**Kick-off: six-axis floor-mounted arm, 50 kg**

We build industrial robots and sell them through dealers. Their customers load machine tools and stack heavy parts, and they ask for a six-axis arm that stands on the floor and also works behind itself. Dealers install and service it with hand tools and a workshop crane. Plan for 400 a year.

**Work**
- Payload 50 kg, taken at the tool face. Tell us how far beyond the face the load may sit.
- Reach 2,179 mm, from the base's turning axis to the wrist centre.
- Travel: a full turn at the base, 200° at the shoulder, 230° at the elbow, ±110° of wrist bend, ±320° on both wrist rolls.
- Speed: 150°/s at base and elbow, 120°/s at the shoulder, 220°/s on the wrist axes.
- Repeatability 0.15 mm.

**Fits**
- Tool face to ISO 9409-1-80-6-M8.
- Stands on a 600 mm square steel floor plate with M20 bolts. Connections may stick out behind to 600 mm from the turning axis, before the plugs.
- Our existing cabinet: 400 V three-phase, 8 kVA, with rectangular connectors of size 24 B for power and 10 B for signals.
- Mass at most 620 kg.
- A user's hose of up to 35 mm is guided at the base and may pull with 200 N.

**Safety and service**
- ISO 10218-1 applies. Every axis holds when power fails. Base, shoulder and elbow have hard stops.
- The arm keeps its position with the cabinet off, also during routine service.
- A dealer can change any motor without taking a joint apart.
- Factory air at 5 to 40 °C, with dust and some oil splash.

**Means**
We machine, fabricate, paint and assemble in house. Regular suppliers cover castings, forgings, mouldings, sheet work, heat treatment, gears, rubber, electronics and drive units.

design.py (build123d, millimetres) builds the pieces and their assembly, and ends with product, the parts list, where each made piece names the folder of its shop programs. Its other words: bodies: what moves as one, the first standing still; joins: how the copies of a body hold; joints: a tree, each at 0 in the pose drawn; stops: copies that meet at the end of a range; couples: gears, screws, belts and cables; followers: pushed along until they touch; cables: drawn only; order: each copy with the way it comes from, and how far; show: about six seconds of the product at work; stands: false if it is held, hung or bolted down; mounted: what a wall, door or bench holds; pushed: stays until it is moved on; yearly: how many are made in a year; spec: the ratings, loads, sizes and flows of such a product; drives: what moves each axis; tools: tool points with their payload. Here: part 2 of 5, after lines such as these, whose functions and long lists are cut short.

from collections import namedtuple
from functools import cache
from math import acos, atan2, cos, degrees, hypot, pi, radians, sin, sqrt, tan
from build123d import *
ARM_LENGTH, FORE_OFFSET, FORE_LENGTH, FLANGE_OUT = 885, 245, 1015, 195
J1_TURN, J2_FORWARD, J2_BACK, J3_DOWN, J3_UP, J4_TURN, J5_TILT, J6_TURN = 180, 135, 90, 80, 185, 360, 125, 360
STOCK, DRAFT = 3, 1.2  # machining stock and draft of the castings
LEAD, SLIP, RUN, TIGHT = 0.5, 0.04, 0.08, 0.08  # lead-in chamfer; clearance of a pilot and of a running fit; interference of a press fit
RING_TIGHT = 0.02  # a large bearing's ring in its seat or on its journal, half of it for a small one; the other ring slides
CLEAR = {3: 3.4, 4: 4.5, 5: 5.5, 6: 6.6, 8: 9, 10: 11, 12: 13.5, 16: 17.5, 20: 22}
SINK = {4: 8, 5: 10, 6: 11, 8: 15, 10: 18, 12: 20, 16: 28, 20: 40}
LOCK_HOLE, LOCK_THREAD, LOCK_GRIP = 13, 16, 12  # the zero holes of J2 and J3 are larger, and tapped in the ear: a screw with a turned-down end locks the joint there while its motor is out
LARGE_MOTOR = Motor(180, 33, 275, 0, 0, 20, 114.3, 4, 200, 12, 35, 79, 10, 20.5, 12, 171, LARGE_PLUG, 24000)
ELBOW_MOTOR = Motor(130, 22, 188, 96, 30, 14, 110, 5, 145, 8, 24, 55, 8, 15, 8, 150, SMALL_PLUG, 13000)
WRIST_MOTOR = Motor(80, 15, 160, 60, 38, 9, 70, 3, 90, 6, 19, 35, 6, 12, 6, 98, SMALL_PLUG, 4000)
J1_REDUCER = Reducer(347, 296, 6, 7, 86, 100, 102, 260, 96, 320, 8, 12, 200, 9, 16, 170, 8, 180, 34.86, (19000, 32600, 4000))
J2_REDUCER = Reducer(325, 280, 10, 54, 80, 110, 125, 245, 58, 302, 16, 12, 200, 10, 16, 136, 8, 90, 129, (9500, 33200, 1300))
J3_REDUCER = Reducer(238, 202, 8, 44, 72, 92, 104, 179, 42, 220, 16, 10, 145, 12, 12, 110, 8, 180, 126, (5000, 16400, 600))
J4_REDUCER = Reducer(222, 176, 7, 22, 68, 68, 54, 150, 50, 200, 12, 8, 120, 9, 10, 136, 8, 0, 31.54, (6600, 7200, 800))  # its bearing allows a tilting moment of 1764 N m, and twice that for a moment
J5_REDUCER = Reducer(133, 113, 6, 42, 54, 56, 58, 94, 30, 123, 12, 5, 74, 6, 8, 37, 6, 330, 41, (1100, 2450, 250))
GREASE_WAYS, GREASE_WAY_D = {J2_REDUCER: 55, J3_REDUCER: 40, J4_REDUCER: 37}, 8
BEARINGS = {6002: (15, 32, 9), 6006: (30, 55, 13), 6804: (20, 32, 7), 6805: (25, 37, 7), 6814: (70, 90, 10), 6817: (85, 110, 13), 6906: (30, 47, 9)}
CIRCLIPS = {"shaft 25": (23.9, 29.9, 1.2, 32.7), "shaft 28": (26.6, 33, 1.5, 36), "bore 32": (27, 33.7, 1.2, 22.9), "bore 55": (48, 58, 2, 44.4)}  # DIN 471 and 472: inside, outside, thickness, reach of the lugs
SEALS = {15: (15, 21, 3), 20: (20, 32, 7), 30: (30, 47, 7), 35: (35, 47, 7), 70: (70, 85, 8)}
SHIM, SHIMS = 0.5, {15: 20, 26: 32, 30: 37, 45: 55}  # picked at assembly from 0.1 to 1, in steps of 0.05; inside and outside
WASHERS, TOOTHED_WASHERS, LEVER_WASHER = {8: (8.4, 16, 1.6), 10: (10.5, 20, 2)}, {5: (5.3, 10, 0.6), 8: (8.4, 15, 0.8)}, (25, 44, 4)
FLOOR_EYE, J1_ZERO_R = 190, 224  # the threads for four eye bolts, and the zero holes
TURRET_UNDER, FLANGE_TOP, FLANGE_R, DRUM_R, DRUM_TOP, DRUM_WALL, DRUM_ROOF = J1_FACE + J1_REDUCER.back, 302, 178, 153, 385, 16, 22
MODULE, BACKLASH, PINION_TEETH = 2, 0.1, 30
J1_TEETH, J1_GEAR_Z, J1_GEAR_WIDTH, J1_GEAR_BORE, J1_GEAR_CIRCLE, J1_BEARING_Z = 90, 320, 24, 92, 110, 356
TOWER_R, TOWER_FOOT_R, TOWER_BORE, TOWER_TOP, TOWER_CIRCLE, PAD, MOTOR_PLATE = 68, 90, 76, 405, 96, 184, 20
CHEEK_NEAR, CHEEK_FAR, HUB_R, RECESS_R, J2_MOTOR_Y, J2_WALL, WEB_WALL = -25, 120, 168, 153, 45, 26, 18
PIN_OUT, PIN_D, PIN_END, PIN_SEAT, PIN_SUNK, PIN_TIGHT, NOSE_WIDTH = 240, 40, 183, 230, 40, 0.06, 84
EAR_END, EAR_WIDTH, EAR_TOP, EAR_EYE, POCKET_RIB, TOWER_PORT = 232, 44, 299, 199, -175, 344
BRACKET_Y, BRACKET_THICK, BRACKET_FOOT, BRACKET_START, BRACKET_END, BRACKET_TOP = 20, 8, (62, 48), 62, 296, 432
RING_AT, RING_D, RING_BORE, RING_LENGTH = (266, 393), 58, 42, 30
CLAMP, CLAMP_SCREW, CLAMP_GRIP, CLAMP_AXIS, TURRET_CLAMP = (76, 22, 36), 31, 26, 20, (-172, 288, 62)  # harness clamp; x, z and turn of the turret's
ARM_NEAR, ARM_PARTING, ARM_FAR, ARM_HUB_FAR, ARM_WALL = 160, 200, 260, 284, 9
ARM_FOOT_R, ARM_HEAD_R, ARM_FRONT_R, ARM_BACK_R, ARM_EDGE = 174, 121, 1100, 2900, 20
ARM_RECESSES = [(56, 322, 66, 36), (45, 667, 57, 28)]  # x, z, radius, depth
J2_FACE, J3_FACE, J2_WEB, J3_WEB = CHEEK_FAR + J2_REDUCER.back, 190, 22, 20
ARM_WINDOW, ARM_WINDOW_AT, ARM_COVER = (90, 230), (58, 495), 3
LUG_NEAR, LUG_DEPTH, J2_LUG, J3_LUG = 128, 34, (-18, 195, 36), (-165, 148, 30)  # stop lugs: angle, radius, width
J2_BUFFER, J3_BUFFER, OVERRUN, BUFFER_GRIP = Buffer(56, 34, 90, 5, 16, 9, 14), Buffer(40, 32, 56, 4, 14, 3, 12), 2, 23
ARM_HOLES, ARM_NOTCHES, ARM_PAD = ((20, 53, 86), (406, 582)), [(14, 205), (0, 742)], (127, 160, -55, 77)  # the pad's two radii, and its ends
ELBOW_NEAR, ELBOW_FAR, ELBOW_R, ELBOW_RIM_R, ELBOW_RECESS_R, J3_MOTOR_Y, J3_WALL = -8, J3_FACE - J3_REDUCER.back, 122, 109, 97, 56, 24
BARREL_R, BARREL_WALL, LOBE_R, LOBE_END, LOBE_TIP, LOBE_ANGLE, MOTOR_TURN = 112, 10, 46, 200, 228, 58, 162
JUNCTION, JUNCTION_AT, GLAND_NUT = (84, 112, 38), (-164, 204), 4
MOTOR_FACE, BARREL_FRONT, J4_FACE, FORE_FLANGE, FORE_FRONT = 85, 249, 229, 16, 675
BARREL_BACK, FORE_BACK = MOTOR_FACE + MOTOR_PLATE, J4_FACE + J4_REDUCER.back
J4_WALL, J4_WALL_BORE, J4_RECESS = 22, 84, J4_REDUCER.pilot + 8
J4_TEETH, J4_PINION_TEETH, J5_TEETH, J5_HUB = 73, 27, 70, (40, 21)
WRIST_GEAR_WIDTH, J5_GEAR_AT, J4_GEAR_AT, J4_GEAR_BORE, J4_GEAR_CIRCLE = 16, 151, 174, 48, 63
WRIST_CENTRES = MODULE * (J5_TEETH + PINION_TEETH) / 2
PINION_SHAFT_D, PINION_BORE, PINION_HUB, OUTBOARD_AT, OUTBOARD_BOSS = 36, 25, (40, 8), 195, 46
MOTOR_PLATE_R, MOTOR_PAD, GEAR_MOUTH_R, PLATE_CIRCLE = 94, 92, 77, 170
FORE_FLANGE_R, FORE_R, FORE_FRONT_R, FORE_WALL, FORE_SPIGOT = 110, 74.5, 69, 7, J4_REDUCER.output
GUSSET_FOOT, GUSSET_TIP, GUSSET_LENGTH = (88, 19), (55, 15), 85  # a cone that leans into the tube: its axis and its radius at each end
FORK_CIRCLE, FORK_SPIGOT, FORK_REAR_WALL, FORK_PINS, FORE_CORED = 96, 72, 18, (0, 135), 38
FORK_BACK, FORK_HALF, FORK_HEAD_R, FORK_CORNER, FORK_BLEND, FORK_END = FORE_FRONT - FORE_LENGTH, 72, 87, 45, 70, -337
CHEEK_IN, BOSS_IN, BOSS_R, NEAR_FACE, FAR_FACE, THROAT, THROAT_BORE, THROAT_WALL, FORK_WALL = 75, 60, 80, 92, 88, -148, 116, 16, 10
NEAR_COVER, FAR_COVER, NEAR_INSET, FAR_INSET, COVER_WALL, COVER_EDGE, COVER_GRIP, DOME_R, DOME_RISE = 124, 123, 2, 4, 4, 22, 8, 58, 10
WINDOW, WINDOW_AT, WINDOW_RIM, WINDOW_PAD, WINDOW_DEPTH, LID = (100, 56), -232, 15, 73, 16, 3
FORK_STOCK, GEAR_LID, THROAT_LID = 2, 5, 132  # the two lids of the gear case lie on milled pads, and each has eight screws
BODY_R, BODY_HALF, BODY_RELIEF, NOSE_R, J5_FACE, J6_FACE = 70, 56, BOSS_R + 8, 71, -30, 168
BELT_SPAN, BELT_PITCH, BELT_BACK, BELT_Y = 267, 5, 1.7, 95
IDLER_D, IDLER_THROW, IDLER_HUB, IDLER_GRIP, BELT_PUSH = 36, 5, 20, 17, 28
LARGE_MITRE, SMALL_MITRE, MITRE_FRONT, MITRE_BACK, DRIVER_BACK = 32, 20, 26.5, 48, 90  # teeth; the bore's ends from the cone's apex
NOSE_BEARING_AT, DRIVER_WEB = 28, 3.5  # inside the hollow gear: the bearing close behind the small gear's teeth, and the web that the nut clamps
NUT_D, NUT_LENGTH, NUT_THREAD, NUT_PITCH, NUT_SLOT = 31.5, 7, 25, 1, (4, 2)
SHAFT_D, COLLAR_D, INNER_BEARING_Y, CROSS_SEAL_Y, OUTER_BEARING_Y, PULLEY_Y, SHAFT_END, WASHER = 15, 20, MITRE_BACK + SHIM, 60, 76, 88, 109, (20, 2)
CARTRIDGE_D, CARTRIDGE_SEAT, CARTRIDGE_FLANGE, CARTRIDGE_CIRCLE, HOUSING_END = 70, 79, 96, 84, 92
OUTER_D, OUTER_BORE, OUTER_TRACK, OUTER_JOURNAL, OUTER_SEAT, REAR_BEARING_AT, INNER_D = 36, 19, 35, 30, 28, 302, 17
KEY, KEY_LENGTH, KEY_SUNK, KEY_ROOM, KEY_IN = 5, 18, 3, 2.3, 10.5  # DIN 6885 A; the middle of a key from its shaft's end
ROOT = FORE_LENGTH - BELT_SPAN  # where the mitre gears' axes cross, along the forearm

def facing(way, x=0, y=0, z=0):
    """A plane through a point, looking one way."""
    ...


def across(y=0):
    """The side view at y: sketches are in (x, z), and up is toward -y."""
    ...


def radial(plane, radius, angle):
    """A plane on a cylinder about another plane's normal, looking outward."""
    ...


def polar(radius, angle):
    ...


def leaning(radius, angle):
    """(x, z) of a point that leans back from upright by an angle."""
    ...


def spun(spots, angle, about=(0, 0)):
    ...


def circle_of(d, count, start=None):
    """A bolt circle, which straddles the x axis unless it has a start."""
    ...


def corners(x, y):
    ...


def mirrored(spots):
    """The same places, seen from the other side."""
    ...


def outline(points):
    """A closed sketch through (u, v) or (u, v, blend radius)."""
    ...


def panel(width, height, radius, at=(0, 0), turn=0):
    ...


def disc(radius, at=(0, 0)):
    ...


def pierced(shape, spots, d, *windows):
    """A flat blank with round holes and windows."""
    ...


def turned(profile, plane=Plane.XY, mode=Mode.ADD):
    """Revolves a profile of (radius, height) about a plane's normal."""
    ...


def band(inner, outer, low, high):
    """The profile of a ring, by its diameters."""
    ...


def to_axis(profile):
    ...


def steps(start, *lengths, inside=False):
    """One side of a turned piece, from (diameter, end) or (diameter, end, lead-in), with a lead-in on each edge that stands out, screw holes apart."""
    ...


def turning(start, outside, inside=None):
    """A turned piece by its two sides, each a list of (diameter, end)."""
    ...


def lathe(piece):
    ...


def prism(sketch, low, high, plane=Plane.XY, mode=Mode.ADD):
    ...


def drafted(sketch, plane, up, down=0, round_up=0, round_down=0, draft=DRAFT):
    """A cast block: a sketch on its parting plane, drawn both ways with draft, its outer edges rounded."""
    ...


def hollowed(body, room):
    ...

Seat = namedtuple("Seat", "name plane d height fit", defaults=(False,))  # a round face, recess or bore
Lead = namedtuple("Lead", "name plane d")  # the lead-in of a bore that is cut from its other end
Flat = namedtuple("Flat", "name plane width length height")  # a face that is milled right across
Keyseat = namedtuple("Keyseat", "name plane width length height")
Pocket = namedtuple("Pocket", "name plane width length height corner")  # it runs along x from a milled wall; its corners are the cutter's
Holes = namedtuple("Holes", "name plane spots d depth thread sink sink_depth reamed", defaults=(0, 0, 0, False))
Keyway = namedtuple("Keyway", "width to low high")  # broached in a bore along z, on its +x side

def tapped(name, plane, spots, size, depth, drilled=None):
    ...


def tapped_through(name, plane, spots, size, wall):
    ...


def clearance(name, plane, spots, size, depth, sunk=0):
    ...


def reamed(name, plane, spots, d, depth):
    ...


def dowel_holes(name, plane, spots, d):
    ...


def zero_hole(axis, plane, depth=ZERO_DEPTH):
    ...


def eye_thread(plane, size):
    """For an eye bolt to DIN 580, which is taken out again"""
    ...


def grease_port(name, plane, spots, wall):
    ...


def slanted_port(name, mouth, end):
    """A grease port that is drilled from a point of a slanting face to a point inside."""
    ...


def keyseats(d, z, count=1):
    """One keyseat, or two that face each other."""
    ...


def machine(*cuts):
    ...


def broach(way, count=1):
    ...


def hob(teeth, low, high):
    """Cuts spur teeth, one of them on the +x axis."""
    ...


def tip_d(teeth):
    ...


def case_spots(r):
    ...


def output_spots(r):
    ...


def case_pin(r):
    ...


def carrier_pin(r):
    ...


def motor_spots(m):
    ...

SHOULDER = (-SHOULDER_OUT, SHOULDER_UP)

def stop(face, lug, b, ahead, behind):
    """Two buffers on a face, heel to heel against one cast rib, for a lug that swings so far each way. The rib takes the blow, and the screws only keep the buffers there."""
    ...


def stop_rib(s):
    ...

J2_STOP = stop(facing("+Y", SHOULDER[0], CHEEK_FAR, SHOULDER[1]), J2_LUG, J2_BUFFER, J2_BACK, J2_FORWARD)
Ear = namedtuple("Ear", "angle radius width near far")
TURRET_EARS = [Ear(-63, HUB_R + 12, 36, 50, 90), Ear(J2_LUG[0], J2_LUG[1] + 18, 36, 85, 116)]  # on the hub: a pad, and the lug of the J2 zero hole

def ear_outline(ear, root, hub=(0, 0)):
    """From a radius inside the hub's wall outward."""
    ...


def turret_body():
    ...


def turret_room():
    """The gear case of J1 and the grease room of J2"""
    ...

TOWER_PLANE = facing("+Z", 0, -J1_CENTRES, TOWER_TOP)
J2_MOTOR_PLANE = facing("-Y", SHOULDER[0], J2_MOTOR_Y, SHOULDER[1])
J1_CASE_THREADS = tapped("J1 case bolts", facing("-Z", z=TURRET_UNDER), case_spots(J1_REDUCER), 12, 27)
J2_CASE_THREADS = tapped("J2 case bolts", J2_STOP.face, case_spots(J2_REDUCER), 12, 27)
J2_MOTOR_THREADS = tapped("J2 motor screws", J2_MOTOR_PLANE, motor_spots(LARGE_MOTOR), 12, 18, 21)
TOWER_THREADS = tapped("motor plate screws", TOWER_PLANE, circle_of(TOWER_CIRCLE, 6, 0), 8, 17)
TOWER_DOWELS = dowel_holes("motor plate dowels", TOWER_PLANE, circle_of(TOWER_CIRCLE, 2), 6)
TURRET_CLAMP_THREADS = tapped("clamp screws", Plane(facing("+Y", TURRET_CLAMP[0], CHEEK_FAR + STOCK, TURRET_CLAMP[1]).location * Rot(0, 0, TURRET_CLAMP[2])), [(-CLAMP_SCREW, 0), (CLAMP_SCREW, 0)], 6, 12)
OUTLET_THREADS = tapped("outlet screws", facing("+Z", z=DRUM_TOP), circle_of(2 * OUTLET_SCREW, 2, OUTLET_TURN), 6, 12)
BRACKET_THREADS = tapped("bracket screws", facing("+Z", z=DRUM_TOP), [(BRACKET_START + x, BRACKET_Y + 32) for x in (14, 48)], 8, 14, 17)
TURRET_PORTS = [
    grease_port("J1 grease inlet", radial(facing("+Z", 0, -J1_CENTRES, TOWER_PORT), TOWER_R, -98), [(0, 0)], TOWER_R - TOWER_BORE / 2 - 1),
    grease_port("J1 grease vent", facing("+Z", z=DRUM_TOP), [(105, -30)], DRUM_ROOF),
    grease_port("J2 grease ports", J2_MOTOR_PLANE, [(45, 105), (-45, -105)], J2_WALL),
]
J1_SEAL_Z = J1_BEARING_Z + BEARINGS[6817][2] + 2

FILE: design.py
TURRET_CUTS = [
    Seat("J1 case face", J1_CASE_THREADS.plane, 2 * FLANGE_R + 6, 40),
    Seat("J1 case pilot", facing("-Z", z=TURRET_UNDER + 16), J1_REDUCER.pilot, 16, True),
    Seat("sleeve bearing seat", facing("-Z", z=J1_SEAL_Z), BEARINGS[6817][1], J1_SEAL_Z - J1_BEARING_Z + 3, True),
    Seat("seal seat", facing("-Z", z=J1_SEAL_Z + SEALS[70][2]), *SEALS[70][1:], True),
    Seat("stop pin face", facing("-Z", -PIN_OUT, 0, PIN_SEAT), 56, STOCK + 1),
    Seat("stop pin seat", facing("-Z", -PIN_OUT, 0, PIN_SEAT + PIN_SUNK), PIN_D, PIN_SUNK, True),
    Seat("tower top", TOWER_PLANE, 2 * TOWER_R + 6, STOCK + 1),
    Seat("J2 motor face", J2_MOTOR_PLANE, 2 * RECESS_R - 34, STOCK + 1),
    Lead("J2 motor pilot", J2_MOTOR_PLANE, LARGE_MOTOR.pilot),
    Seat("J2 case face", J2_CASE_THREADS.plane, 2 * HUB_R - 2, STOCK + 1),
    Seat("J2 case pilot", J2_CASE_THREADS.plane.offset(-32), J2_REDUCER.pilot, 32, True),
    Seat("J2 motor pilot", facing("+Y", SHOULDER[0], J2_MOTOR_Y - 1, SHOULDER[1]), LARGE_MOTOR.pilot, J2_WALL + 1, True),
    *J2_STOP.seats, *J2_STOP.threads, J1_CASE_THREADS, J2_CASE_THREADS, J2_MOTOR_THREADS, TURRET_CLAMP_THREADS, OUTLET_THREADS, TOWER_THREADS, TOWER_DOWELS, BRACKET_THREADS, *TURRET_PORTS,
    *[dowel_holes("case dowel", holes.plane, case_pin(r), r.pin) for holes, r in ((J1_CASE_THREADS, J1_REDUCER), (J2_CASE_THREADS, J2_REDUCER))],
    zero_hole(1, facing("+Z", J1_ZERO_R, 0, EAR_TOP), EAR_TOP - TURRET_UNDER + 1),
    zero_hole(2, Plane(J2_CASE_THREADS.plane.location * Pos(*mirrored([leaning(J2_LUG[1], J2_LUG[0])])[0])), CHEEK_FAR - TURRET_EARS[1].near + 2),
    tapped("J2 lock thread", facing("-Y", SHOULDER[0], TURRET_EARS[1].near, SHOULDER[1]), [leaning(J2_LUG[1], J2_LUG[0])], LOCK_THREAD, LOCK_GRIP),
    tapped_through("lifting thread", facing("+Z", EAR_EYE, 0, EAR_TOP), [(0, 0)], 16, EAR_TOP - TURRET_UNDER), eye_thread(radial(facing("-Y", SHOULDER[0], J2_MOTOR_Y + 16, SHOULDER[1]), HUB_R, 45), 16),
]


def make_turret():
    with BuildPart() as turret:
        add(hollowed(turret_body(), turret_room()))
        machine(*TURRET_CUTS)
    return turret.part


def j1_motor_plate_blank():
    return pierced(panel(PAD, PAD, 22), [(0, 0)], TOWER_BORE)


PLATE_FACE = Plane.XY.offset(MOTOR_PLATE)
J1_MOTOR_THREADS = tapped_through("motor screws", PLATE_FACE, motor_spots(LARGE_MOTOR), 12, MOTOR_PLATE)
J1_PLATE_HOLES = clearance("tower screws", PLATE_FACE.offset(-5), TOWER_THREADS.spots, 8, MOTOR_PLATE - 5, 8)
J1_MOTOR_PLATE_CUTS = [
    Seat("motor pilot", PLATE_FACE.offset(-5), LARGE_MOTOR.pilot, 5, True),
    J1_PLATE_HOLES, J1_MOTOR_THREADS, reamed("dowel holes", PLATE_FACE.offset(-5), TOWER_DOWELS.spots, 6, MOTOR_PLATE - 4),
]


def make_j1_motor_plate():
    with BuildPart() as plate:
        prism(j1_motor_plate_blank(), 0, MOTOR_PLATE)
        machine(*J1_MOTOR_PLATE_CUTS)
    return plate.part


STOP_PIN = turning(PIN_END, [(PIN_D + PIN_TIGHT, PIN_SEAT + PIN_SUNK, 1)])


def make_stop_pin():
    with BuildPart() as pin:
        lathe(STOP_PIN)
    return pin.part


BRACKET_BEND = DRUM_TOP + 2 * BRACKET_THICK + 1  # where the upright of the hose bracket begins


def bracket_upright():
    """In (x, z), from the top of the bend."""
    foot, (x, z) = BRACKET_START + BRACKET_FOOT[0], RING_AT
    shape = outline([(BRACKET_START, BRACKET_BEND), (foot, BRACKET_BEND), (foot, BRACKET_BEND + 3), (x - 38, BRACKET_BEND + 3, 5), (x - 38, z - 40, 8), (x + 5, z - 40, 10),
                     (BRACKET_END, z - 15, 10), (BRACKET_END, BRACKET_TOP, 5), (BRACKET_START, BRACKET_TOP, 10)])
    return pierced(shape, [RING_AT], RING_BORE)


def bracket_foot():
    """In (x, y), from the end of the bend."""
    near, far, right = BRACKET_Y + BRACKET_BEND - DRUM_TOP, BRACKET_Y + BRACKET_FOOT[1], BRACKET_START + BRACKET_FOOT[0]
    return outline([(BRACKET_START, near), (right, near), (right, far, 8), (BRACKET_START, far, 8)])


BRACKET_HOLES = clearance("turret screws", BRACKET_THREADS.plane.offset(BRACKET_THICK), BRACKET_THREADS.spots, 8, BRACKET_THICK)


def make_hose_bracket():
    outer = BRACKET_BEND - DRUM_TOP
    with BuildPart() as bracket:
        prism(bracket_upright(), -BRACKET_THICK, 0, across(BRACKET_Y))
        prism(bracket_foot(), DRUM_TOP, DRUM_TOP + BRACKET_THICK)
        with BuildSketch(Plane.YZ.offset(BRACKET_START)):
            with Locations((BRACKET_Y + outer, BRACKET_BEND)):
                Circle(outer)
                Circle(outer - BRACKET_THICK, mode=Mode.SUBTRACT)
                Rectangle(outer, outer, align=Align.MAX, mode=Mode.INTERSECT)
        extrude(amount=BRACKET_FOOT[0])
        machine(BRACKET_HOLES)
    return bracket.part


def make_hose_ring():
    with BuildPart() as ring:
        turned(band(RING_BORE, RING_D, 0, RING_LENGTH))
    return ring.part


# ================================================================ spur gears and pinions
# They run at 9 to 12.5 m/s, so their flanks are ground after hardening. No machine here grinds teeth: those of J1 come with its reducer, and the others from a gear cutter
def gear_blank(teeth, bore, width):
    return turning(0, [(tip_d(teeth), width)], [(bore, width)])


J1_GEAR = gear_blank(J1_TEETH, J1_GEAR_BORE, J1_GEAR_WIDTH)
J4_GEAR = gear_blank(J4_TEETH, J4_GEAR_BORE, WRIST_GEAR_WIDTH)
J5_GEAR = turning(0, [(tip_d(J5_TEETH), WRIST_GEAR_WIDTH), J5_HUB], [(OUTER_SEAT, J5_HUB[1])])
J1_GEAR_HOLES = clearance("sleeve screws", Plane.XY.offset(J1_GEAR_WIDTH), circle_of(J1_GEAR_CIRCLE, 6), 6, J1_GEAR_WIDTH)
J4_GEAR_HOLES = clearance("sleeve screws", facing("-Z"), circle_of(J4_GEAR_CIRCLE, 6), 5, WRIST_GEAR_WIDTH)
J5_GEAR_KEYWAY = Keyway(KEY, OUTER_SEAT / 2 + KEY_ROOM, 0, J5_HUB[1])


def make_j1_centre_gear():
    with BuildPart() as gear:
        lathe(J1_GEAR)
        machine(J1_GEAR_HOLES)
        hob(J1_TEETH, 0, J1_GEAR_WIDTH)
    return gear.part


def make_j4_gear():
    with BuildPart() as gear:
        lathe(J4_GEAR)
        machine(J4_GEAR_HOLES)
        hob(J4_TEETH, 0, WRIST_GEAR_WIDTH)
    return gear.part


def make_j5_gear():
    with BuildPart() as gear:
        lathe(J5_GEAR)
        broach(J5_GEAR_KEYWAY)
        hob(J5_TEETH, 0, WRIST_GEAR_WIDTH)
    return gear.part


# What sits on a motor's shaft has its origin on the motor's face. Its keyed bore bottoms on the shaft's end, where an axial screw holds it.
Stalk = namedtuple("Stalk", "blank keyway relief screw_seat")


def stalk(m, outside, web):
    start, end = m.pilot_length + 3, m.shaft_length
    blank = turning(start, outside, [(m.shaft, end), (CLEAR[m.tap], end + web), (SINK[m.tap] + 1, outside[-1][1])])
    return Stalk(blank, Keyway(m.key, m.key_top + 0.3, start, end - 6), band(m.shaft - 1, 2 * m.key_top + 2, end - 8, end - 4), end + web)


def turn_stalk(s):
    lathe(s.blank)
    turned(s.relief, mode=Mode.SUBTRACT)
    broach(s.keyway)


J1_MOTOR_Z = TOWER_TOP + MOTOR_PLATE
J1_PINION_TEETH_AT = J1_MOTOR_Z - J1_GEAR_Z - J1_GEAR_WIDTH - 2, J1_MOTOR_Z - J1_GEAR_Z + 2
J1_PINION = stalk(LARGE_MOTOR, list(zip((52, tip_d(PINION_TEETH)), J1_PINION_TEETH_AT)), 15)
# Each wrist pinion is keyed and pressed on a shaft, between a shoulder and a circlip. The far end of the shaft runs in a 6804 in the housing,
# which takes five sixths of the tooth force of J4, and two thirds of that of J5
PINION_LENGTH = PINION_HUB[1] + WRIST_GEAR_WIDTH + 2
PINION_AT = {k: at - MOTOR_FACE - 1 - PINION_HUB[1] for k, at in ((4, J4_GEAR_AT), (5, J5_GEAR_AT))}
PINION_SHAFTS = {k: stalk(WRIST_MOTOR, [(PINION_SHAFT_D, at), (PINION_BORE + TIGHT / 2, at + PINION_LENGTH + 3), (PINION_BORE - 2, OUTBOARD_AT - MOTOR_FACE, 0),
                                        (BEARINGS[6804][0] + RING_TIGHT / 2, OUTBOARD_AT - MOTOR_FACE + BEARINGS[6804][2])], 40) for k, at in PINION_AT.items()}
PINION_KEYSEATS = {k: keyseats(PINION_BORE, at + PINION_LENGTH / 2) for k, at in PINION_AT.items()}
PINION_GROOVES = {k: band(CIRCLIPS["shaft 25"][0], PINION_SHAFT_D, at + PINION_LENGTH, at + PINION_LENGTH + CIRCLIPS["shaft 25"][2] + 0.1) for k, at in PINION_AT.items()}


def make_j1_pinion():
    with BuildPart() as pinion:
        turn_stalk(J1_PINION)
        hob(PINION_TEETH, *J1_PINION_TEETH_AT)
    return pinion.part


def make_wrist_pinion(teeth):
    with BuildPart() as pinion:
        lathe(turning(0, [PINION_HUB, (tip_d(teeth), PINION_LENGTH)], [(PINION_BORE, PINION_LENGTH)]))
        broach(Keyway(KEY, PINION_BORE / 2 + KEY_ROOM, 0, PINION_LENGTH))
        hob(teeth, PINION_HUB[1], PINION_LENGTH)
    return pinion.part


def pinion_shaft_for(k):
    with BuildPart() as shaft:
        turn_stalk(PINION_SHAFTS[k])
        turned(PINION_GROOVES[k], mode=Mode.SUBTRACT)
        machine(*PINION_KEYSEATS[k])
    return shaft.part


def make_j4_pinion_shaft():
    return pinion_shaft_for(4)


def make_j5_pinion_shaft():
    return pinion_shaft_for(5)


COUPLING_D, COUPLING_START, COUPLING_END = 36, 6, 58
COUPLING = turning(COUPLING_START, [(COUPLING_D, COUPLING_END)], [(WRIST_MOTOR.shaft, WRIST_MOTOR.shaft_length), (SHAFT_D, COUPLING_END)])
COUPLING_KEYWAYS = [PINION_SHAFTS[4].keyway, Keyway(KEY, SHAFT_D / 2 + KEY_ROOM, COUPLING_START, COUPLING_END)]
COUPLING_THREAD = tapped_through("set screw", facing("-X", -COUPLING_D / 2, 0, 16), [(0, 0)], 6, 9)


def make_j6_coupling():
    """Held on the middle motor by a set screw; the inner shaft slides into it on a key."""
    with BuildPart() as coupling:
        lathe(COUPLING)
        turned(PINION_SHAFTS[4].relief, mode=Mode.SUBTRACT)
        for way in COUPLING_KEYWAYS:
            broach(way)
        machine(COUPLING_THREAD)
    return coupling.part


# ================================================================ lower arm
def arm_outline(inset=0):
    """Two hubs, joined by a hollow arc in front and a full one behind."""
    def flank(radius, side):
        a, b = radius + side * ARM_FOOT_R, radius + side * ARM_HEAD_R
        z = (a * a - b * b + ARM_LENGTH ** 2) / (2 * ARM_LENGTH)
        centre, reach = Vector(-sqrt(a * a - z * z), z), radius + side * inset
        return [centre + (Vector(0, along) - centre).normalized() * reach for along in (0, z, ARM_LENGTH)]
    front, back = flank(ARM_FRONT_R, 1), flank(ARM_BACK_R, -1)
    with BuildSketch() as sketch:
        with BuildLine():
            ThreePointArc(*back)
            ThreePointArc(back[2], (0, ARM_LENGTH + ARM_HEAD_R - inset), front[2])
            ThreePointArc(*front[::-1])
            ThreePointArc(front[0], (0, inset - ARM_FOOT_R), back[0])
        make_face()
    return sketch.sketch


Hub = namedtuple("Hub", "z reducer face web recess far lug")  # the far recess holds the bolt heads and takes in the harness
ARM_HUBS = [Hub(0, J2_REDUCER, J2_FACE, J2_WEB, 140, ARM_HUB_FAR, J2_LUG), Hub(ARM_LENGTH, J3_REDUCER, J3_FACE, J3_WEB, 94, ARM_FAR, J3_LUG)]
HARNESS_Y, HARNESS_SLOT, CLAMP_PAD_Y, ARM_EARTH = 236, (70, 30), 187, (64, -30)


def lug_spot(hub):
    return spun([leaning(hub.lug[1], hub.lug[0])], 0, (0, hub.z))[0]


@cache
def arm_body():
    inner, outer, left, right = ARM_PAD
    with BuildSketch() as pad:  # the curved pad under the elbow's hub
        add(pierced(disc(outer, (0, ARM_LENGTH)), [(0, ARM_LENGTH)], 2 * inner))
        add(panel(right - left, outer + 10, 1, ((left + right) / 2, ARM_LENGTH - outer / 2 - 5)), mode=Mode.INTERSECT)
        fillet(pad.vertices(), 6)
    with BuildPart() as body:
        add(drafted(arm_outline(), across(ARM_PARTING), ARM_PARTING - ARM_NEAR - 6, ARM_FAR - ARM_PARTING, 6, ARM_EDGE))
        add(drafted(arm_outline(9), across(ARM_NEAR + 8), 8, 0, 3, draft=15))  # raised panel of the near face
        add(drafted(disc(ARM_FOOT_R - 4), across(ARM_PARTING), 0, ARM_HUB_FAR - ARM_PARTING, 0, 12))
        add(drafted(panel(ARM_WINDOW[0] + 44, ARM_WINDOW[1] + 44, 50, ARM_WINDOW_AT), across(ARM_FAR - 2), 0, 4 + STOCK, draft=10))  # pad of the harness window
        add(drafted(pad.sketch, across(ARM_NEAR + 1), 6, draft=15))
        for hub in ARM_HUBS:
            add(drafted(panel(hub.lug[2], LUG_DEPTH, 5, lug_spot(hub), -hub.lug[0]), across(ARM_NEAR + 7), ARM_NEAR + 7 - LUG_NEAR, 0, 3))
        for spot in ARM_NOTCHES:
            add(drafted(panel(7, 24, 3, spot), across(ARM_NEAR), 6, 2, draft=8), mode=Mode.SUBTRACT)
        for x, z, radius, depth in ARM_RECESSES:
            add(drafted(disc(radius, (x, z)), across(ARM_NEAR), 0, depth, 0, 8, draft=5), mode=Mode.SUBTRACT)
        for hub in ARM_HUBS:
            add(drafted(disc(hub.reducer.pilot / 2 + 6, (0, hub.z)), across(ARM_NEAR), 0, hub.face - ARM_NEAR - 4, 0, 3, draft=2), mode=Mode.SUBTRACT)
            add(drafted(disc(hub.recess, (0, hub.z)), across(hub.far), hub.far - hub.face - hub.web - 2, 0, 5, draft=2), mode=Mode.SUBTRACT)
    return body.part


@cache
def arm_room():
    """The box section between the hubs, its window, and the harness ways from both recesses"""
    with BuildSketch() as inside:
        add(arm_outline(ARM_WALL + 1))
        for hub in ARM_HUBS:
            add(disc(hub.reducer.pilot / 2 + 26, (0, hub.z)), mode=Mode.SUBTRACT)
        fillet(inside.vertices(), 19)
    with BuildPart() as room:
        add(drafted(inside.sketch, across(ARM_PARTING), ARM_PARTING - ARM_NEAR - ARM_WALL, ARM_FAR - ARM_PARTING - ARM_WALL, 8, 12))
        for x, z, radius, depth in ARM_RECESSES:
            add(drafted(disc(radius + ARM_WALL, (x, z)), across(ARM_NEAR), 0, depth + ARM_WALL, 0, 14, draft=5), mode=Mode.SUBTRACT)
        for hub in ARM_HUBS:  # each stop lug stands on solid iron that joins the hub
            add(drafted(disc(hub.lug[2] + 8, lug_spot(hub)), across(ARM_NEAR), 0, 36, 0, 10, draft=5), mode=Mode.SUBTRACT)
        add(drafted(panel(CLAMP[0] + 4, CLAMP[1] + 2, 8, ARM_WINDOW_AT), across(ARM_NEAR), 0, CLAMP_PAD_Y - ARM_NEAR, draft=3), mode=Mode.SUBTRACT)  # pad of the middle clamp
        prism(panel(*ARM_WINDOW, 30, ARM_WINDOW_AT), -ARM_FAR - 10, -ARM_FAR + 20, across())
        for low, high in ((110, 200), (ARM_LENGTH - 160, ARM_LENGTH - 70)):
            prism(panel(*HARNESS_SLOT, 12, (0, HARNESS_Y)), low, high)
    return room.part


ARM_COVER_THREADS = tapped("cover screws", facing("+Y", ARM_WINDOW_AT[0], ARM_FAR + 2, ARM_WINDOW_AT[1]), corners(ARM_WINDOW[0] / 2 + 10, ARM_WINDOW[1] / 2 - 45) + [(0, s * (ARM_WINDOW[1] / 2 + 10)) for s in (1, -1)], 5, 13, 16)
ARM_BOLT_HOLES = [clearance("carrier bolts", facing("+Y", 0, hub.face + hub.web + 2, hub.z), output_spots(hub.reducer), hub.reducer.out_screw, hub.web + 2, 2) for hub in ARM_HUBS]
ARM_CLAMP_THREADS = [tapped("clamp screws", facing("+Y", *at), [(-CLAMP_SCREW, 0), (CLAMP_SCREW, 0)], 6, 12)
                     for at in ((4, J2_FACE + J2_WEB + 2, 45), (ARM_WINDOW_AT[0], CLAMP_PAD_Y, ARM_WINDOW_AT[1]), (0, J3_FACE + J3_WEB + 2, ARM_LENGTH - 25))]
ARM_EARTH_THREAD = tapped("earth screw", ARM_BOLT_HOLES[0].plane, [ARM_EARTH], 5, 10)
ARM_PORTS = [grease_port("grease outlet", holes.plane, [(GREASE_WAYS[hub.reducer], 0)], hub.web + 2) for hub, holes in zip(ARM_HUBS, ARM_BOLT_HOLES)]
ARM_CUTS = [
    *[Seat("carrier pilot", facing("-Y", 0, hub.face, hub.z), hub.reducer.output, 4, True) for hub in ARM_HUBS],
    Flat("window pad", ARM_COVER_THREADS.plane, ARM_WINDOW[0] + 50, ARM_WINDOW[1] + 50, STOCK + 1),
    Seat("room for the J2 case bolts", across(ARM_NEAR + 2), J2_REDUCER.d + 3, 3),
    ARM_COVER_THREADS, *ARM_BOLT_HOLES, *ARM_CLAMP_THREADS, *ARM_PORTS, ARM_EARTH_THREAD,
    tapped_through("threads for the user's hose clips", across(ARM_NEAR), [(x, z) for x in ARM_HOLES[0] for z in ARM_HOLES[1]], 6, ARM_WALL),
    *[dowel_holes("carrier dowel", facing("-Y", 0, hub.face, hub.z), mirrored(carrier_pin(hub.reducer)), hub.reducer.pin) for hub in ARM_HUBS],
    *[zero_hole(k, Plane(across(LUG_NEAR).location * Pos(*lug_spot(hub)))) for k, hub in enumerate(ARM_HUBS, 2)],
    eye_thread(facing("+Z", 0, ARM_PARTING, ARM_LENGTH + ARM_HEAD_R), 12),
]


def make_lower_arm():
    with BuildPart() as arm:
        add(hollowed(arm_body(), arm_room()))
        machine(*ARM_CUTS)
    return arm.part


def arm_cover_blank():
    return pierced(panel(ARM_WINDOW[0] + 38, ARM_WINDOW[1] + 38, 47), ARM_COVER_THREADS.spots, CLEAR[5])


def make_arm_cover():
    with BuildPart() as cover:
        prism(arm_cover_blank(), 0, ARM_COVER)
    return cover.part


# ================================================================ elbow
def along(t, way="-X"):
    """A plane of the elbow, square to the forearm's axis and t ahead of J3."""
    return facing(way, -t, 0, FORE_OFFSET)


# The forearm brings 0.52 kJ: 28 mm of stroke take it at 7 J/cm3 and about 50 kN, or 210 MPa in the arm's lug and 50 MPa in the rib
J3_STOP = stop(facing("+Y", y=ELBOW_FAR), J3_LUG, J3_BUFFER, J3_DOWN, J3_UP)
LOBES = [polar(WRIST_CENTRES, side * LOBE_ANGLE) for side in (-1, 1)]  # the J4 and the J5 motor
PORT_BOSSES, PORT_TOP = (144, 207), BARREL_R + 13
# On the hub: the ear under the rear buffer, and that of the J3 zero hole. The front buffer lies on a web of the neck
ELBOW_EARS = [Ear(-12, J3_LUG[1] + 24, 62, 96, ELBOW_FAR + STOCK), Ear(J3_LUG[0], J3_LUG[1] + 18, 36, 85, ELBOW_FAR + STOCK)]


MARK_PAD, MARK_FACE = (32, 20), facing("-Y", -225, -BARREL_R - 2, FORE_OFFSET - 16)  # a pad beside the seam of J4, tapped for a zero mark


def motor_plate_outline(grow=0):
    with BuildSketch() as sketch:
        Circle(MOTOR_PLATE_R + grow)
        for spot, side in zip(LOBES, (-1, 1)):
            add(panel(MOTOR_PAD + 2 * grow, MOTOR_PAD + 2 * grow, 10 + grow, spot, side * MOTOR_TURN))
        fillet(sketch.vertices().filter_by(lambda v: abs(Vector(v).length - MOTOR_PLATE_R - grow) < 0.01), 8)
    return sketch.sketch


@cache
def elbow_body():
    axis, back = along(0), BARREL_BACK - STOCK
    neck = outline([(-212, 232, 10), (-212, 150), (-134, 120, 55), (-114, 10), (-100, 0), (0, 0), (44, 98), (-30, 138), (-60, 232)])
    web = outline([(-200, 170), (-200, 150), (-162, 122, 40), (-150, 38, 20), (-105, 14), (-100, 150)])
    with BuildPart() as body:
        turned(to_axis([(BARREL_R, 20), (BARREL_R, BARREL_FRONT + STOCK)]), axis)
        for spot, side in zip(LOBES, (-1, 1)):
            turned(to_axis([(LOBE_R - 1, 20), (LOBE_R - 2, LOBE_END - 6, 40), (8, LOBE_TIP)]), Plane(axis.location * Pos(*spot)))
        prism(motor_plate_outline(), 20, BARREL_BACK + 14, axis)
        add(drafted(neck, across(ELBOW_FAR + STOCK), ELBOW_FAR + STOCK - 2, 0, 8))
        add(drafted(web, across(ELBOW_FAR + STOCK), 50, 0, 6))
        add(drafted(disc(8, leaning(ELBOW_R - 3, 165)), across(ELBOW_FAR + STOCK), 76, 0, 4))  # bead under the hub
        turned(to_axis([(ELBOW_RIM_R - 2, ELBOW_NEAR, 7), (ELBOW_R - 1.2, 65, 200), (ELBOW_R, ELBOW_FAR + STOCK)]), facing("+Y"))
        prism(outline([(-back, 420), (-back, 218, 40), (-78, 176, 80), (-20, 136), (0, 136), (0, 420)]), -200, 200, across(), Mode.SUBTRACT)  # the barrel's tail is cut away for the motors
        prism(motor_plate_outline(4), 0, back, axis, Mode.SUBTRACT)
        for ear in ELBOW_EARS:
            add(drafted(ear_outline(ear, ELBOW_RECESS_R), across(ear.far), ear.far - ear.near, 0, 3))
        for t in PORT_BOSSES:
            turned(to_axis([(17, BARREL_R - 8), (15, PORT_TOP)]), facing("+Z", -t, 0, FORE_OFFSET))
        add(stop_rib(J3_STOP))
        add(drafted(panel(*MARK_PAD, 3), MARK_FACE.offset(-10), 10, 0, 1, draft=5))
        add(drafted(disc(ELBOW_RECESS_R), across(ELBOW_NEAR), 0, J3_MOTOR_Y - STOCK - ELBOW_NEAR, 0, 4, draft=2), mode=Mode.SUBTRACT)
    return body.part

@cache
def elbow_room():
    """The gear case of the wrist drives, the pocket in the neck and the grease room of J3"""
    axis, inner, wall, recess = along(0), BARREL_R - BARREL_WALL, J4_FACE - J4_WALL - 2, J4_RECESS / 2 - STOCK
    bore, floor, pilot = ELBOW_MOTOR.pilot / 2 - STOCK, J3_MOTOR_Y + J3_WALL, J3_REDUCER.pilot / 2
    with BuildPart() as room:
        turned(to_axis([(GEAR_MOUTH_R, 90), (GEAR_MOUTH_R, BARREL_BACK + 20), (inner, BARREL_BACK + 20, 10), (inner, wall, 10), (J4_WALL_BORE / 2, wall),
                        (J4_WALL_BORE / 2, J4_FACE + STOCK), (recess - 16, J4_FACE + STOCK), (recess - 16, J4_FACE + 6), (recess, J4_FACE + 6), (recess, BARREL_FRONT + 10)]), axis)
        for spot in LOBES:
            lobe = Plane(axis.location * Pos(*spot))
            turned(to_axis([(LOBE_R - 11, 90), (LOBE_R - 11, LOBE_END - 3, 4), (5, LOBE_END - 3)]), lobe)
            turned(to_axis([(OUTBOARD_BOSS / 2, OUTBOARD_AT - 1 - STOCK, 2), (OUTBOARD_BOSS / 2 + 1, wall + 1)]), lobe, Mode.SUBTRACT)
        turned(to_axis([(9, inner - 18, 4), (9, inner - 1)]), facing("+Z", -PORT_BOSSES[1] + 7, 0, FORE_OFFSET))
        prism(outline([(-196, 200), (-196, 156, 6), (-126, 139, 6), (-126, 200)]), -ELBOW_FAR + 16, -18, across())
        prism(outline([(-150, 160), (-150, 146), (-120, 118, 20), (-110, 64, 5), (-84, 90, 80), (-50, 112, 6), (-58, 136, 6), (-126, 136, 10), (-126, 160)]), -ELBOW_FAR + 26, -18, across())
        turned(to_axis([(bore, J3_MOTOR_Y - 10), (bore, floor), (pilot - 9, floor, 5), (pilot - 9, ELBOW_FAR - 19), (pilot - STOCK, ELBOW_FAR - 19), (pilot - STOCK, ELBOW_FAR + 10)]), facing("+Y"))
    return room.part


J3_MOTOR_PLANE = across(J3_MOTOR_Y)
J3_MOTOR_THREADS = tapped("J3 motor screws", J3_MOTOR_PLANE, motor_spots(ELBOW_MOTOR), 8, 18, 21)
J3_CASE_THREADS = tapped("J3 case bolts", J3_STOP.face, case_spots(J3_REDUCER), 10, 25)
JUNCTION_THREADS = tapped("junction box screws", facing("+Y", JUNCTION_AT[0], ELBOW_FAR, JUNCTION_AT[1]), [(-JUNCTION[0] / 2 + 7, 0), (JUNCTION[0] / 2 - 7, 0)], 5, 10)
J4_CARRIER_HOLES = Holes("J4 carrier bolts", along(J4_FACE - J4_WALL - 2, "+X"), output_spots(J4_REDUCER), CLEAR[10], J4_WALL + 3, 0, WASHERS[10][1] + 2, 2)
PLATE_SPOTS = [polar(PLATE_CIRCLE / 2, angle) for angle in (0, 108, 156, 204, 252)]
PLATE_THREADS = tapped("motor plate screws", along(BARREL_BACK, "+X"), PLATE_SPOTS, 6, 13)
PLATE_DOWELS = dowel_holes("motor plate dowels", PLATE_THREADS.plane, [polar(PLATE_CIRCLE / 2, angle) for angle in (132, 228)], 6)
ELBOW_PORTS = [
    grease_port("J3 grease inlet", J3_MOTOR_PLANE, [(79, 0)], J3_WALL),
    slanted_port("J3 grease drain", (-56, 45, -104), (-39, 88, -73)),
    grease_port("J4 grease inlet", facing("+Z", -PORT_BOSSES[0], 0, FORE_OFFSET + PORT_TOP), [(0, 0)], PORT_TOP - BARREL_R + BARREL_WALL),
    grease_port("J4 grease vent", facing("+Z", -PORT_BOSSES[1] + 7, 0, FORE_OFFSET + PORT_TOP), [(0, 0)], PORT_TOP - BARREL_R + BARREL_WALL + 2),
]
ELBOW_CUTS = [
    Seat("J3 case face", J3_CASE_THREADS.plane, 2 * ELBOW_R + 6, STOCK + 1),
    Pocket("junction box seat", Plane(JUNCTION_THREADS.plane.location * Pos(-JUNCTION[0] / 2 - 16, 10)), 96, JUNCTION[0] + 34, STOCK, 6),
    Seat("J3 case pilot", J3_CASE_THREADS.plane.offset(-22), J3_REDUCER.pilot, 22, True),
    Seat("J3 motor pilot", facing("+Y", y=J3_MOTOR_Y - 1), ELBOW_MOTOR.pilot, J3_WALL + 1, True),
    Seat("J3 motor face", J3_MOTOR_PLANE, 2 * ELBOW_RECESS_R - 16, STOCK + 1),
    Lead("J3 motor pilot", J3_MOTOR_PLANE, ELBOW_MOTOR.pilot),
    Seat("front face", along(BARREL_FRONT), 2 * BARREL_R + 6, STOCK + 1),
    Seat("J4 recess", along(J4_FACE + 4), J4_RECESS, BARREL_FRONT - J4_FACE - 4),
    Seat("J4 carrier pilot", along(J4_FACE), J4_REDUCER.output, 4, True),
    Seat("motor plate face", PLATE_THREADS.plane, 2 * MOTOR_PLATE_R + 4, STOCK + 1),
    *[Seat("lobe face", Plane(PLATE_THREADS.plane.location * Pos(*spot)), 1.42 * MOTOR_PAD, STOCK + 1) for spot in LOBES],
    *[Seat("bearing boss", Plane(along(OUTBOARD_AT - 1, "+X").location * Pos(*spot)), OUTBOARD_BOSS + 4, STOCK + 1) for spot in LOBES],
    *[Seat("pinion bearing seat", Plane(along(OUTBOARD_AT + BEARINGS[6804][2] + 1, "+X").location * Pos(*spot)), BEARINGS[6804][1], BEARINGS[6804][2] + 2, True) for spot in LOBES],
    *J3_STOP.seats, *J3_STOP.threads, J3_CASE_THREADS, JUNCTION_THREADS, J3_MOTOR_THREADS, J4_CARRIER_HOLES, PLATE_THREADS, PLATE_DOWELS, ELBOW_PORTS[0],
    dowel_holes("J3 case dowel", J3_CASE_THREADS.plane, case_pin(J3_REDUCER), J3_REDUCER.pin),
    dowel_holes("J4 carrier dowel", along(J4_FACE), mirrored(carrier_pin(J4_REDUCER)), J4_REDUCER.pin),
    zero_hole(3, Plane(J3_CASE_THREADS.plane.location * Pos(*mirrored([leaning(J3_LUG[1], J3_LUG[0])])[0], STOCK)), ELBOW_EARS[1].far - ELBOW_EARS[1].near + 2),
    tapped("J3 lock thread", across(ELBOW_EARS[1].near), [leaning(J3_LUG[1], J3_LUG[0])], LOCK_THREAD, LOCK_GRIP),
]
ELBOW_JIG_HOLES = [*ELBOW_PORTS[1:], tapped("mark screws", MARK_FACE, [(-8, 0), (8, 0)], 4, 8),
                   zero_hole(4, radial(along(J4_FACE), BARREL_R, -90)), eye_thread(radial(along(J4_FACE - J4_WALL / 2), BARREL_R, 28), 12)]


def make_elbow_housing():
    with BuildPart() as elbow:
        add(hollowed(elbow_body(), elbow_room()))
        machine(*ELBOW_CUTS, *ELBOW_JIG_HOLES)
    return elbow.part


# The motor plate is drawn with its motors' side up: the J4, J5 and J6 motor, each with its place and its turn.
WRIST_MOTOR_SEATS = [(LOBES[1], MOTOR_TURN), (LOBES[0], -MOTOR_TURN), ((0, 0), 0)]
WRIST_MOTOR_THREADS = tapped("motor screws", PLATE_FACE, [s for at, turn in WRIST_MOTOR_SEATS for s in spun(motor_spots(WRIST_MOTOR), turn, at)], 6, 13)
WRIST_PLATE_HOLES = clearance("housing screws", PLATE_FACE, PLATE_SPOTS, 6, MOTOR_PLATE, 6)
WRIST_MOTOR_PLATE_CUTS = [
    *[Seat("motor pilot", Plane.XY.offset(-0.5).moved(Pos(*at)), WRIST_MOTOR.pilot, MOTOR_PLATE + 0.5, True) for at, _ in WRIST_MOTOR_SEATS],
    WRIST_MOTOR_THREADS, WRIST_PLATE_HOLES, reamed("dowel holes", PLATE_FACE, PLATE_DOWELS.spots, 6, MOTOR_PLATE + 1),
]


def wrist_motor_plate_blank():
    return pierced(motor_plate_outline(), [at for at, _ in WRIST_MOTOR_SEATS], WRIST_MOTOR.pilot - 4)


def make_wrist_motor_plate():
    with BuildPart() as plate:
        prism(wrist_motor_plate_blank(), 0, MOTOR_PLATE)
        machine(*WRIST_MOTOR_PLATE_CUTS)
    return plate.part


# ================================================================ forearm (z along its axis, from the plane of J3)
FORE_SHOULDER, FORE_REAR, FRONT_BEARING_AT = FORE_BACK + FORE_FLANGE, FORE_BACK - 5, ROOT - DRIVER_BACK - SHIM - BEARINGS[6006][2]
REAR_SHOULDER, FRONT_SEAL_AT, FORE_WALLS = REAR_BEARING_AT + BEARINGS[6906][2], FRONT_BEARING_AT - SEALS[35][2] - 1, (FORE_BACK + 21, FORE_FRONT - 30)
SEAL_BOSS_R, SEAL_BOSS_END = 34, FRONT_SEAL_AT - 3.5  # behind the front wall
# What the lathe leaves at the two ends of the casting: each face with its spigot; the seats of the bearings and seals; the circlip's groove.
FORE_REAR_END = [(0, FORE_REAR), (FORE_SPIGOT / 2 - SLIP / 2 - LEAD, FORE_REAR), (FORE_SPIGOT / 2 - SLIP / 2, FORE_REAR + LEAD), (FORE_SPIGOT / 2 - SLIP / 2, FORE_BACK), (FORE_FLANGE_R + 2, FORE_BACK)]
FORE_FRONT_END = [(0, FORE_FRONT + 6), (FORK_SPIGOT / 2 - SLIP / 2 - LEAD, FORE_FRONT + 6), (FORK_SPIGOT / 2 - SLIP / 2, FORE_FRONT + 6 - LEAD), (FORK_SPIGOT / 2 - SLIP / 2, FORE_FRONT), (FORE_FRONT_R + 2, FORE_FRONT)]
FORE_REAR_BORE = steps(FORE_REAR, (BEARINGS[6906][1] - RING_TIGHT, REAR_SHOULDER), (43, FORE_WALLS[0] + 1), inside=True)
FORE_BORE = steps(SEAL_BOSS_END - 1, (42, FRONT_SEAL_AT), (SEALS[35][1], FRONT_BEARING_AT), (BEARINGS[6006][1], FORE_FRONT + 6), inside=True)
FORE_GROOVE = band(50, CIRCLIPS["bore 55"][1], ROOT - DRIVER_BACK, ROOT - DRIVER_BACK + CIRCLIPS["bore 55"][2] + 0.1)
FORE_THREADS = tapped_through("J4 case bolts", facing("-Z", z=FORE_BACK), case_spots(J4_REDUCER), 8, FORE_FLANGE)
FORK_THREADS = tapped("fork bolts", Plane.XY.offset(FORE_FRONT), circle_of(FORK_CIRCLE, 8), 8, 23, 26)
FORK_DOWELS = dowel_holes("fork dowels", FORK_THREADS.plane, [polar(FORK_CIRCLE / 2, angle) for angle in FORK_PINS], 8)  # unevenly spaced, so that the fork fits one way only
# The old grease of J4 leaves through the rear wall and a plug in the underside of the flange
J4_DRAIN_WAY = Holes("J4 grease way", facing("-Z", z=FORE_REAR), [(-GREASE_WAYS[J4_REDUCER], 0)], GREASE_WAY_D, FORE_BACK - FORE_REAR + FORE_FLANGE / 2)
J4_DRAIN = grease_port("J4 grease drain", facing("-X", -FORE_FLANGE_R, 0, FORE_BACK + FORE_FLANGE / 2), [(0, 0)], FORE_FLANGE_R - GREASE_WAYS[J4_REDUCER] + 1)
FORE_HOLES = [FORE_THREADS, FORK_THREADS, FORK_DOWELS, J4_DRAIN_WAY, J4_DRAIN, dowel_holes("J4 case dowel", FORE_THREADS.plane, case_pin(J4_REDUCER), J4_REDUCER.pin),
              zero_hole(4, radial(Plane.XY.offset(FORE_BACK + FORE_FLANGE / 2 - 1), FORE_FLANGE_R, -90))]


@cache
def forearm_body():
    lean = GUSSET_TIP[0] - GUSSET_FOOT[0], 0, GUSSET_LENGTH
    with BuildPart() as gusset:
        turned(to_axis([(GUSSET_FOOT[1], 0), (GUSSET_TIP[1], hypot(*lean))]), Plane((GUSSET_FOOT[0], 0, FORE_SHOULDER - 8), (0, 1, 0), lean))
    with BuildPart() as body:
        turned(to_axis([(FORE_SPIGOT / 2 + STOCK, FORE_REAR - STOCK), (FORE_FLANGE_R, FORE_BACK - STOCK), (FORE_FLANGE_R - 0.4, FORE_SHOULDER, 4), (FORE_R + 6, FORE_SHOULDER, 4), (FORE_R, FORE_SHOULDER + 40, 60),
                        (FORE_FRONT_R, FORE_FRONT + STOCK), (FORK_SPIGOT / 2 + STOCK, FORE_FRONT + 6 + STOCK)]))
        with PolarLocations(0, 4):
            add(gusset.part)
    return body.part


@cache
def forearm_room():
    (rear, front), cored = FORE_WALLS, FORE_CORED / 2
    with BuildPart() as room:
        turned(to_axis([(cored, FORE_BACK - 20), (cored, rear), (FORE_R - FORE_WALL, rear, 14), (FORE_FRONT_R - FORE_WALL, front, 8),
                        (SEAL_BOSS_R + 2, front, 4), (SEAL_BOSS_R, SEAL_BOSS_END, 3), (cored, SEAL_BOSS_END), (cored, FORE_FRONT + 20)]))
    return room.part


def make_forearm_tube():
    with BuildPart() as tube:
        add(hollowed(forearm_body(), forearm_room()))
        for end, beyond in ((FORE_REAR_END, FORE_BACK - 20), (FORE_FRONT_END, FORE_FRONT + 20)):
            turned([*end, (end[-1][0], beyond), (0, beyond)], mode=Mode.SUBTRACT)
        for bore in (to_axis(FORE_REAR_BORE), to_axis(FORE_BORE), FORE_GROOVE):
            turned(bore, mode=Mode.SUBTRACT)
        machine(*FORE_HOLES)
    return tube.part


# The hollow shaft drives J5 and the shaft inside it J6. Each is located at its mitre gear and is free to grow at the rear. Three lip seals, on
# hardened and plunge-ground tracks, keep the grease of the elbow and of the fork out of the tube. The loose keys are all 5 x 5, small for the hollow
# shaft so that they spare its wall. From the apex back: a 6002 that locates the inner shaft, the nut, and the hollow gear's web
NUT_FRONT = INNER_BEARING_Y + BEARINGS[6002][2]
NUT_BACK = NUT_FRONT + NUT_LENGTH
OUTER_START, TRACK_START, OUTER_NECK, OUTER_END = J5_GEAR_AT - 5, FRONT_SEAL_AT - 5, ROOT - NUT_BACK - DRIVER_WEB - 1, ROOT - NUT_FRONT - 1
OUTER_SHAFT = turning(OUTER_START, [(OUTER_SEAT, J5_GEAR_AT + J5_HUB[1]), (OUTER_JOURNAL, REAR_SHOULDER + 2, 0.2), (OUTER_D, TRACK_START),
                                    (OUTER_TRACK, FRONT_BEARING_AT), (OUTER_JOURNAL, OUTER_NECK), (NUT_THREAD, OUTER_END)],
                      [(SEALS[15][1], OUTER_START + SEALS[15][2] + 0.5), (OUTER_BORE, OUTER_END)])
OUTER_RELIEF = band(NUT_THREAD - 1.4 * NUT_PITCH, OUTER_JOURNAL, OUTER_NECK, OUTER_NECK + 2 * NUT_PITCH)
OUTER_GROOVE = band(CIRCLIPS["shaft 28"][0], OUTER_D, J5_GEAR_AT - CIRCLIPS["shaft 28"][2] - 0.1, J5_GEAR_AT)
OUTER_KEYSEATS = keyseats(OUTER_SEAT, J5_GEAR_AT + KEY_IN) + keyseats(OUTER_JOURNAL, OUTER_NECK - KEY_IN)
INNER_START, INNER_END = MOTOR_FACE + WRIST_MOTOR.shaft_length + 3, ROOT - MITRE_FRONT - 0.5
INNER_SHAFT = turning(INNER_START, [(SHAFT_D, OUTER_START + 6), (INNER_D, ROOT - NUT_FRONT, 0), (SHAFT_D, INNER_END)])
INNER_KEYSEATS = keyseats(SHAFT_D, INNER_START + KEY_IN) + keyseats(SHAFT_D, INNER_END - KEY_IN)
INNER_THREAD = tapped("end screw", Plane.XY.offset(INNER_END), [(0, 0)], 5, 12)
GEAR_NUT = turning(0, [(NUT_D, NUT_LENGTH, 0.3)], [(NUT_THREAD, NUT_LENGTH, 0.3)])
NUT_SLOTS = [Keyseat("spanner slot", Plane.XY.offset(NUT_LENGTH - NUT_SLOT[1]).rotated((0, 0, turn)), NUT_SLOT[0], NUT_D + 3 * NUT_SLOT[0], NUT_SLOT[1]) for turn in (0, 90)]


def make_outer_shaft():
    with BuildPart() as shaft:
        lathe(OUTER_SHAFT)
        for groove in (OUTER_GROOVE, OUTER_RELIEF):
            turned(groove, mode=Mode.SUBTRACT)
        machine(*OUTER_KEYSEATS)
    return shaft.part


def make_gear_nut():
    """A castle socket tightens it inside the hollow gear, which it draws against its shim and the 6006.
    Its face is the 6002's shoulder, and its thread is locked with anaerobic compound"""
    with BuildPart() as nut:
        lathe(GEAR_NUT)
        machine(*NUT_SLOTS)
    return nut.part


def make_inner_shaft():
    with BuildPart() as shaft:
        lathe(INNER_SHAFT)
        machine(*INNER_KEYSEATS, INNER_THREAD)
    return shaft.part


# ================================================================ wrist
def run_outline(inset=0):
    half, corner = FORK_HALF - inset, FORK_CORNER - inset
    with BuildSketch() as sketch:
        add(outline([(half, 0), (-half, 0), (-half, FORK_END + inset, corner), (half, FORK_END + inset, corner)]))
        Circle(half)
    return sketch.sketch


def cheek_outline(inset=0):
    """A cheek and its cover: a round head over J5, blended into the straight run of the belt."""
    with BuildSketch() as sketch:
        add(run_outline(inset))
        Circle(FORK_HEAD_R - inset)
        fillet(sketch.vertices().filter_by(lambda v: -FORK_HEAD_R < v.Y < -1 and abs(abs(v.X) - FORK_HALF + inset) < 0.01), FORK_BLEND + inset)
    return sketch.sketch


def window_outline(rim, at=WINDOW_AT):
    """In (z, y) on the fork's underside."""
    return panel(WINDOW[0] + 2 * rim, WINDOW[1] + 2 * rim, 14 + rim, (at, 0))


@cache
def fork_body():
    with BuildPart() as body:
        add(drafted(cheek_outline(), across(), NEAR_FACE + FORK_STOCK, FAR_FACE + FORK_STOCK))
        turned(band(0, 2 * FORE_FRONT_R, FORK_BACK - FORK_STOCK, FORK_BACK + 50))
        prism(window_outline(WINDOW_RIM), FORK_HALF - 5, WINDOW_PAD + FORK_STOCK, facing("-X"))
    return body.part


@cache
def fork_room():
    """The gap between the cheeks, the mitre gears' case behind it, and the cored bores."""
    floor, root = FORK_BACK + FORK_REAR_WALL + 2, (0, -BELT_SPAN)
    with BuildSketch() as case:
        add(run_outline(FORK_WALL + 1))
        add(panel(200, THROAT - THROAT_WALL - floor, 1, (0, (THROAT - THROAT_WALL + floor) / 2)), mode=Mode.INTERSECT)
    with BuildPart() as room:
        prism(panel(300, 2 * CHEEK_IN, 6, (THROAT + 149, 0)), -110, 110, facing("+X"))
        prism(panel(2 * FORK_HEAD_R, THROAT_LID, 1), THROAT - 2, THROAT + FORK_STOCK, mode=Mode.SUBTRACT)
        prism(case.sketch, -CHEEK_IN, CHEEK_IN, across())
        prism(panel(WINDOW[0] + 4 * WINDOW_RIM, WINDOW[1] + 2 * WINDOW_RIM, 5, (WINDOW_AT, 0)), WINDOW_PAD - WINDOW_DEPTH, WINDOW_PAD + FORK_STOCK, facing("-X"), Mode.SUBTRACT)
        turned(band(0, THROAT_BORE, floor, THROAT + 5))
        for way, boss in (("-Y", BOSS_R), ("+Y", 56)):
            turned(to_axis([(boss, BOSS_IN), (boss + 2, CHEEK_IN + 1)]), facing(way), Mode.SUBTRACT)
            turned(to_axis([(55, BOSS_IN), (57, CHEEK_IN + 1)]), facing(way, z=root[1]), Mode.SUBTRACT)
        prism(disc(CARTRIDGE_D / 2 - STOCK, root), -100, 100, across())
        prism(disc(J5_REDUCER.pilot / 2 - STOCK), 0, 100, across())
        prism(disc(BEARINGS[6814][1] / 2 - 6), -100, 0, across())
        turned(band(0, FORK_SPIGOT - 2 * STOCK, FORK_BACK - 10, floor + 1))
        prism(window_outline(0), 0, WINDOW_PAD + 5, facing("-X"))
    return room.part


def cover_spots(inset):
    """Screws round the rim of a cheek, in (x, z)."""
    side = FORK_HALF - inset - 8.5
    return [p for s in (1, -1) for p in (leaning(FORK_HEAD_R - inset - 8.5, 45 * s), (s * side, -110), (s * side, -215), (s * 25, FORK_END + inset + 8.5))]


def pulley_r(b):
    return b.teeth * BELT_PITCH / (2 * pi) - 0.57


def idler_at(b):
    return round(pulley_r(b) + BELT_BACK + IDLER_D / 2 - BELT_PUSH, 1), THROAT - THROAT_WALL / 2


NEAR_THREADS = tapped("cover screws", across(-NEAR_FACE), cover_spots(NEAR_INSET), 4, 8, 9.5)
FAR_THREADS = tapped("cover screws", facing("+Y", y=FAR_FACE), mirrored(cover_spots(FAR_INSET)), 4, 8, 9.5)
J5_CASE_THREADS = tapped_through("J5 case screws", across(J5_FACE - J5_REDUCER.front), case_spots(J5_REDUCER), 5, J5_REDUCER.front - J5_FACE - BOSS_IN)
ROOT_PLANES = [facing(way, z=-BELT_SPAN) for way in ("-Y", "+Y")]
CARTRIDGE_THREADS = [tapped("cartridge screws", plane.offset(CARTRIDGE_SEAT), circle_of(CARTRIDGE_CIRCLE, 4), 5, 11) for plane in ROOT_PLANES]
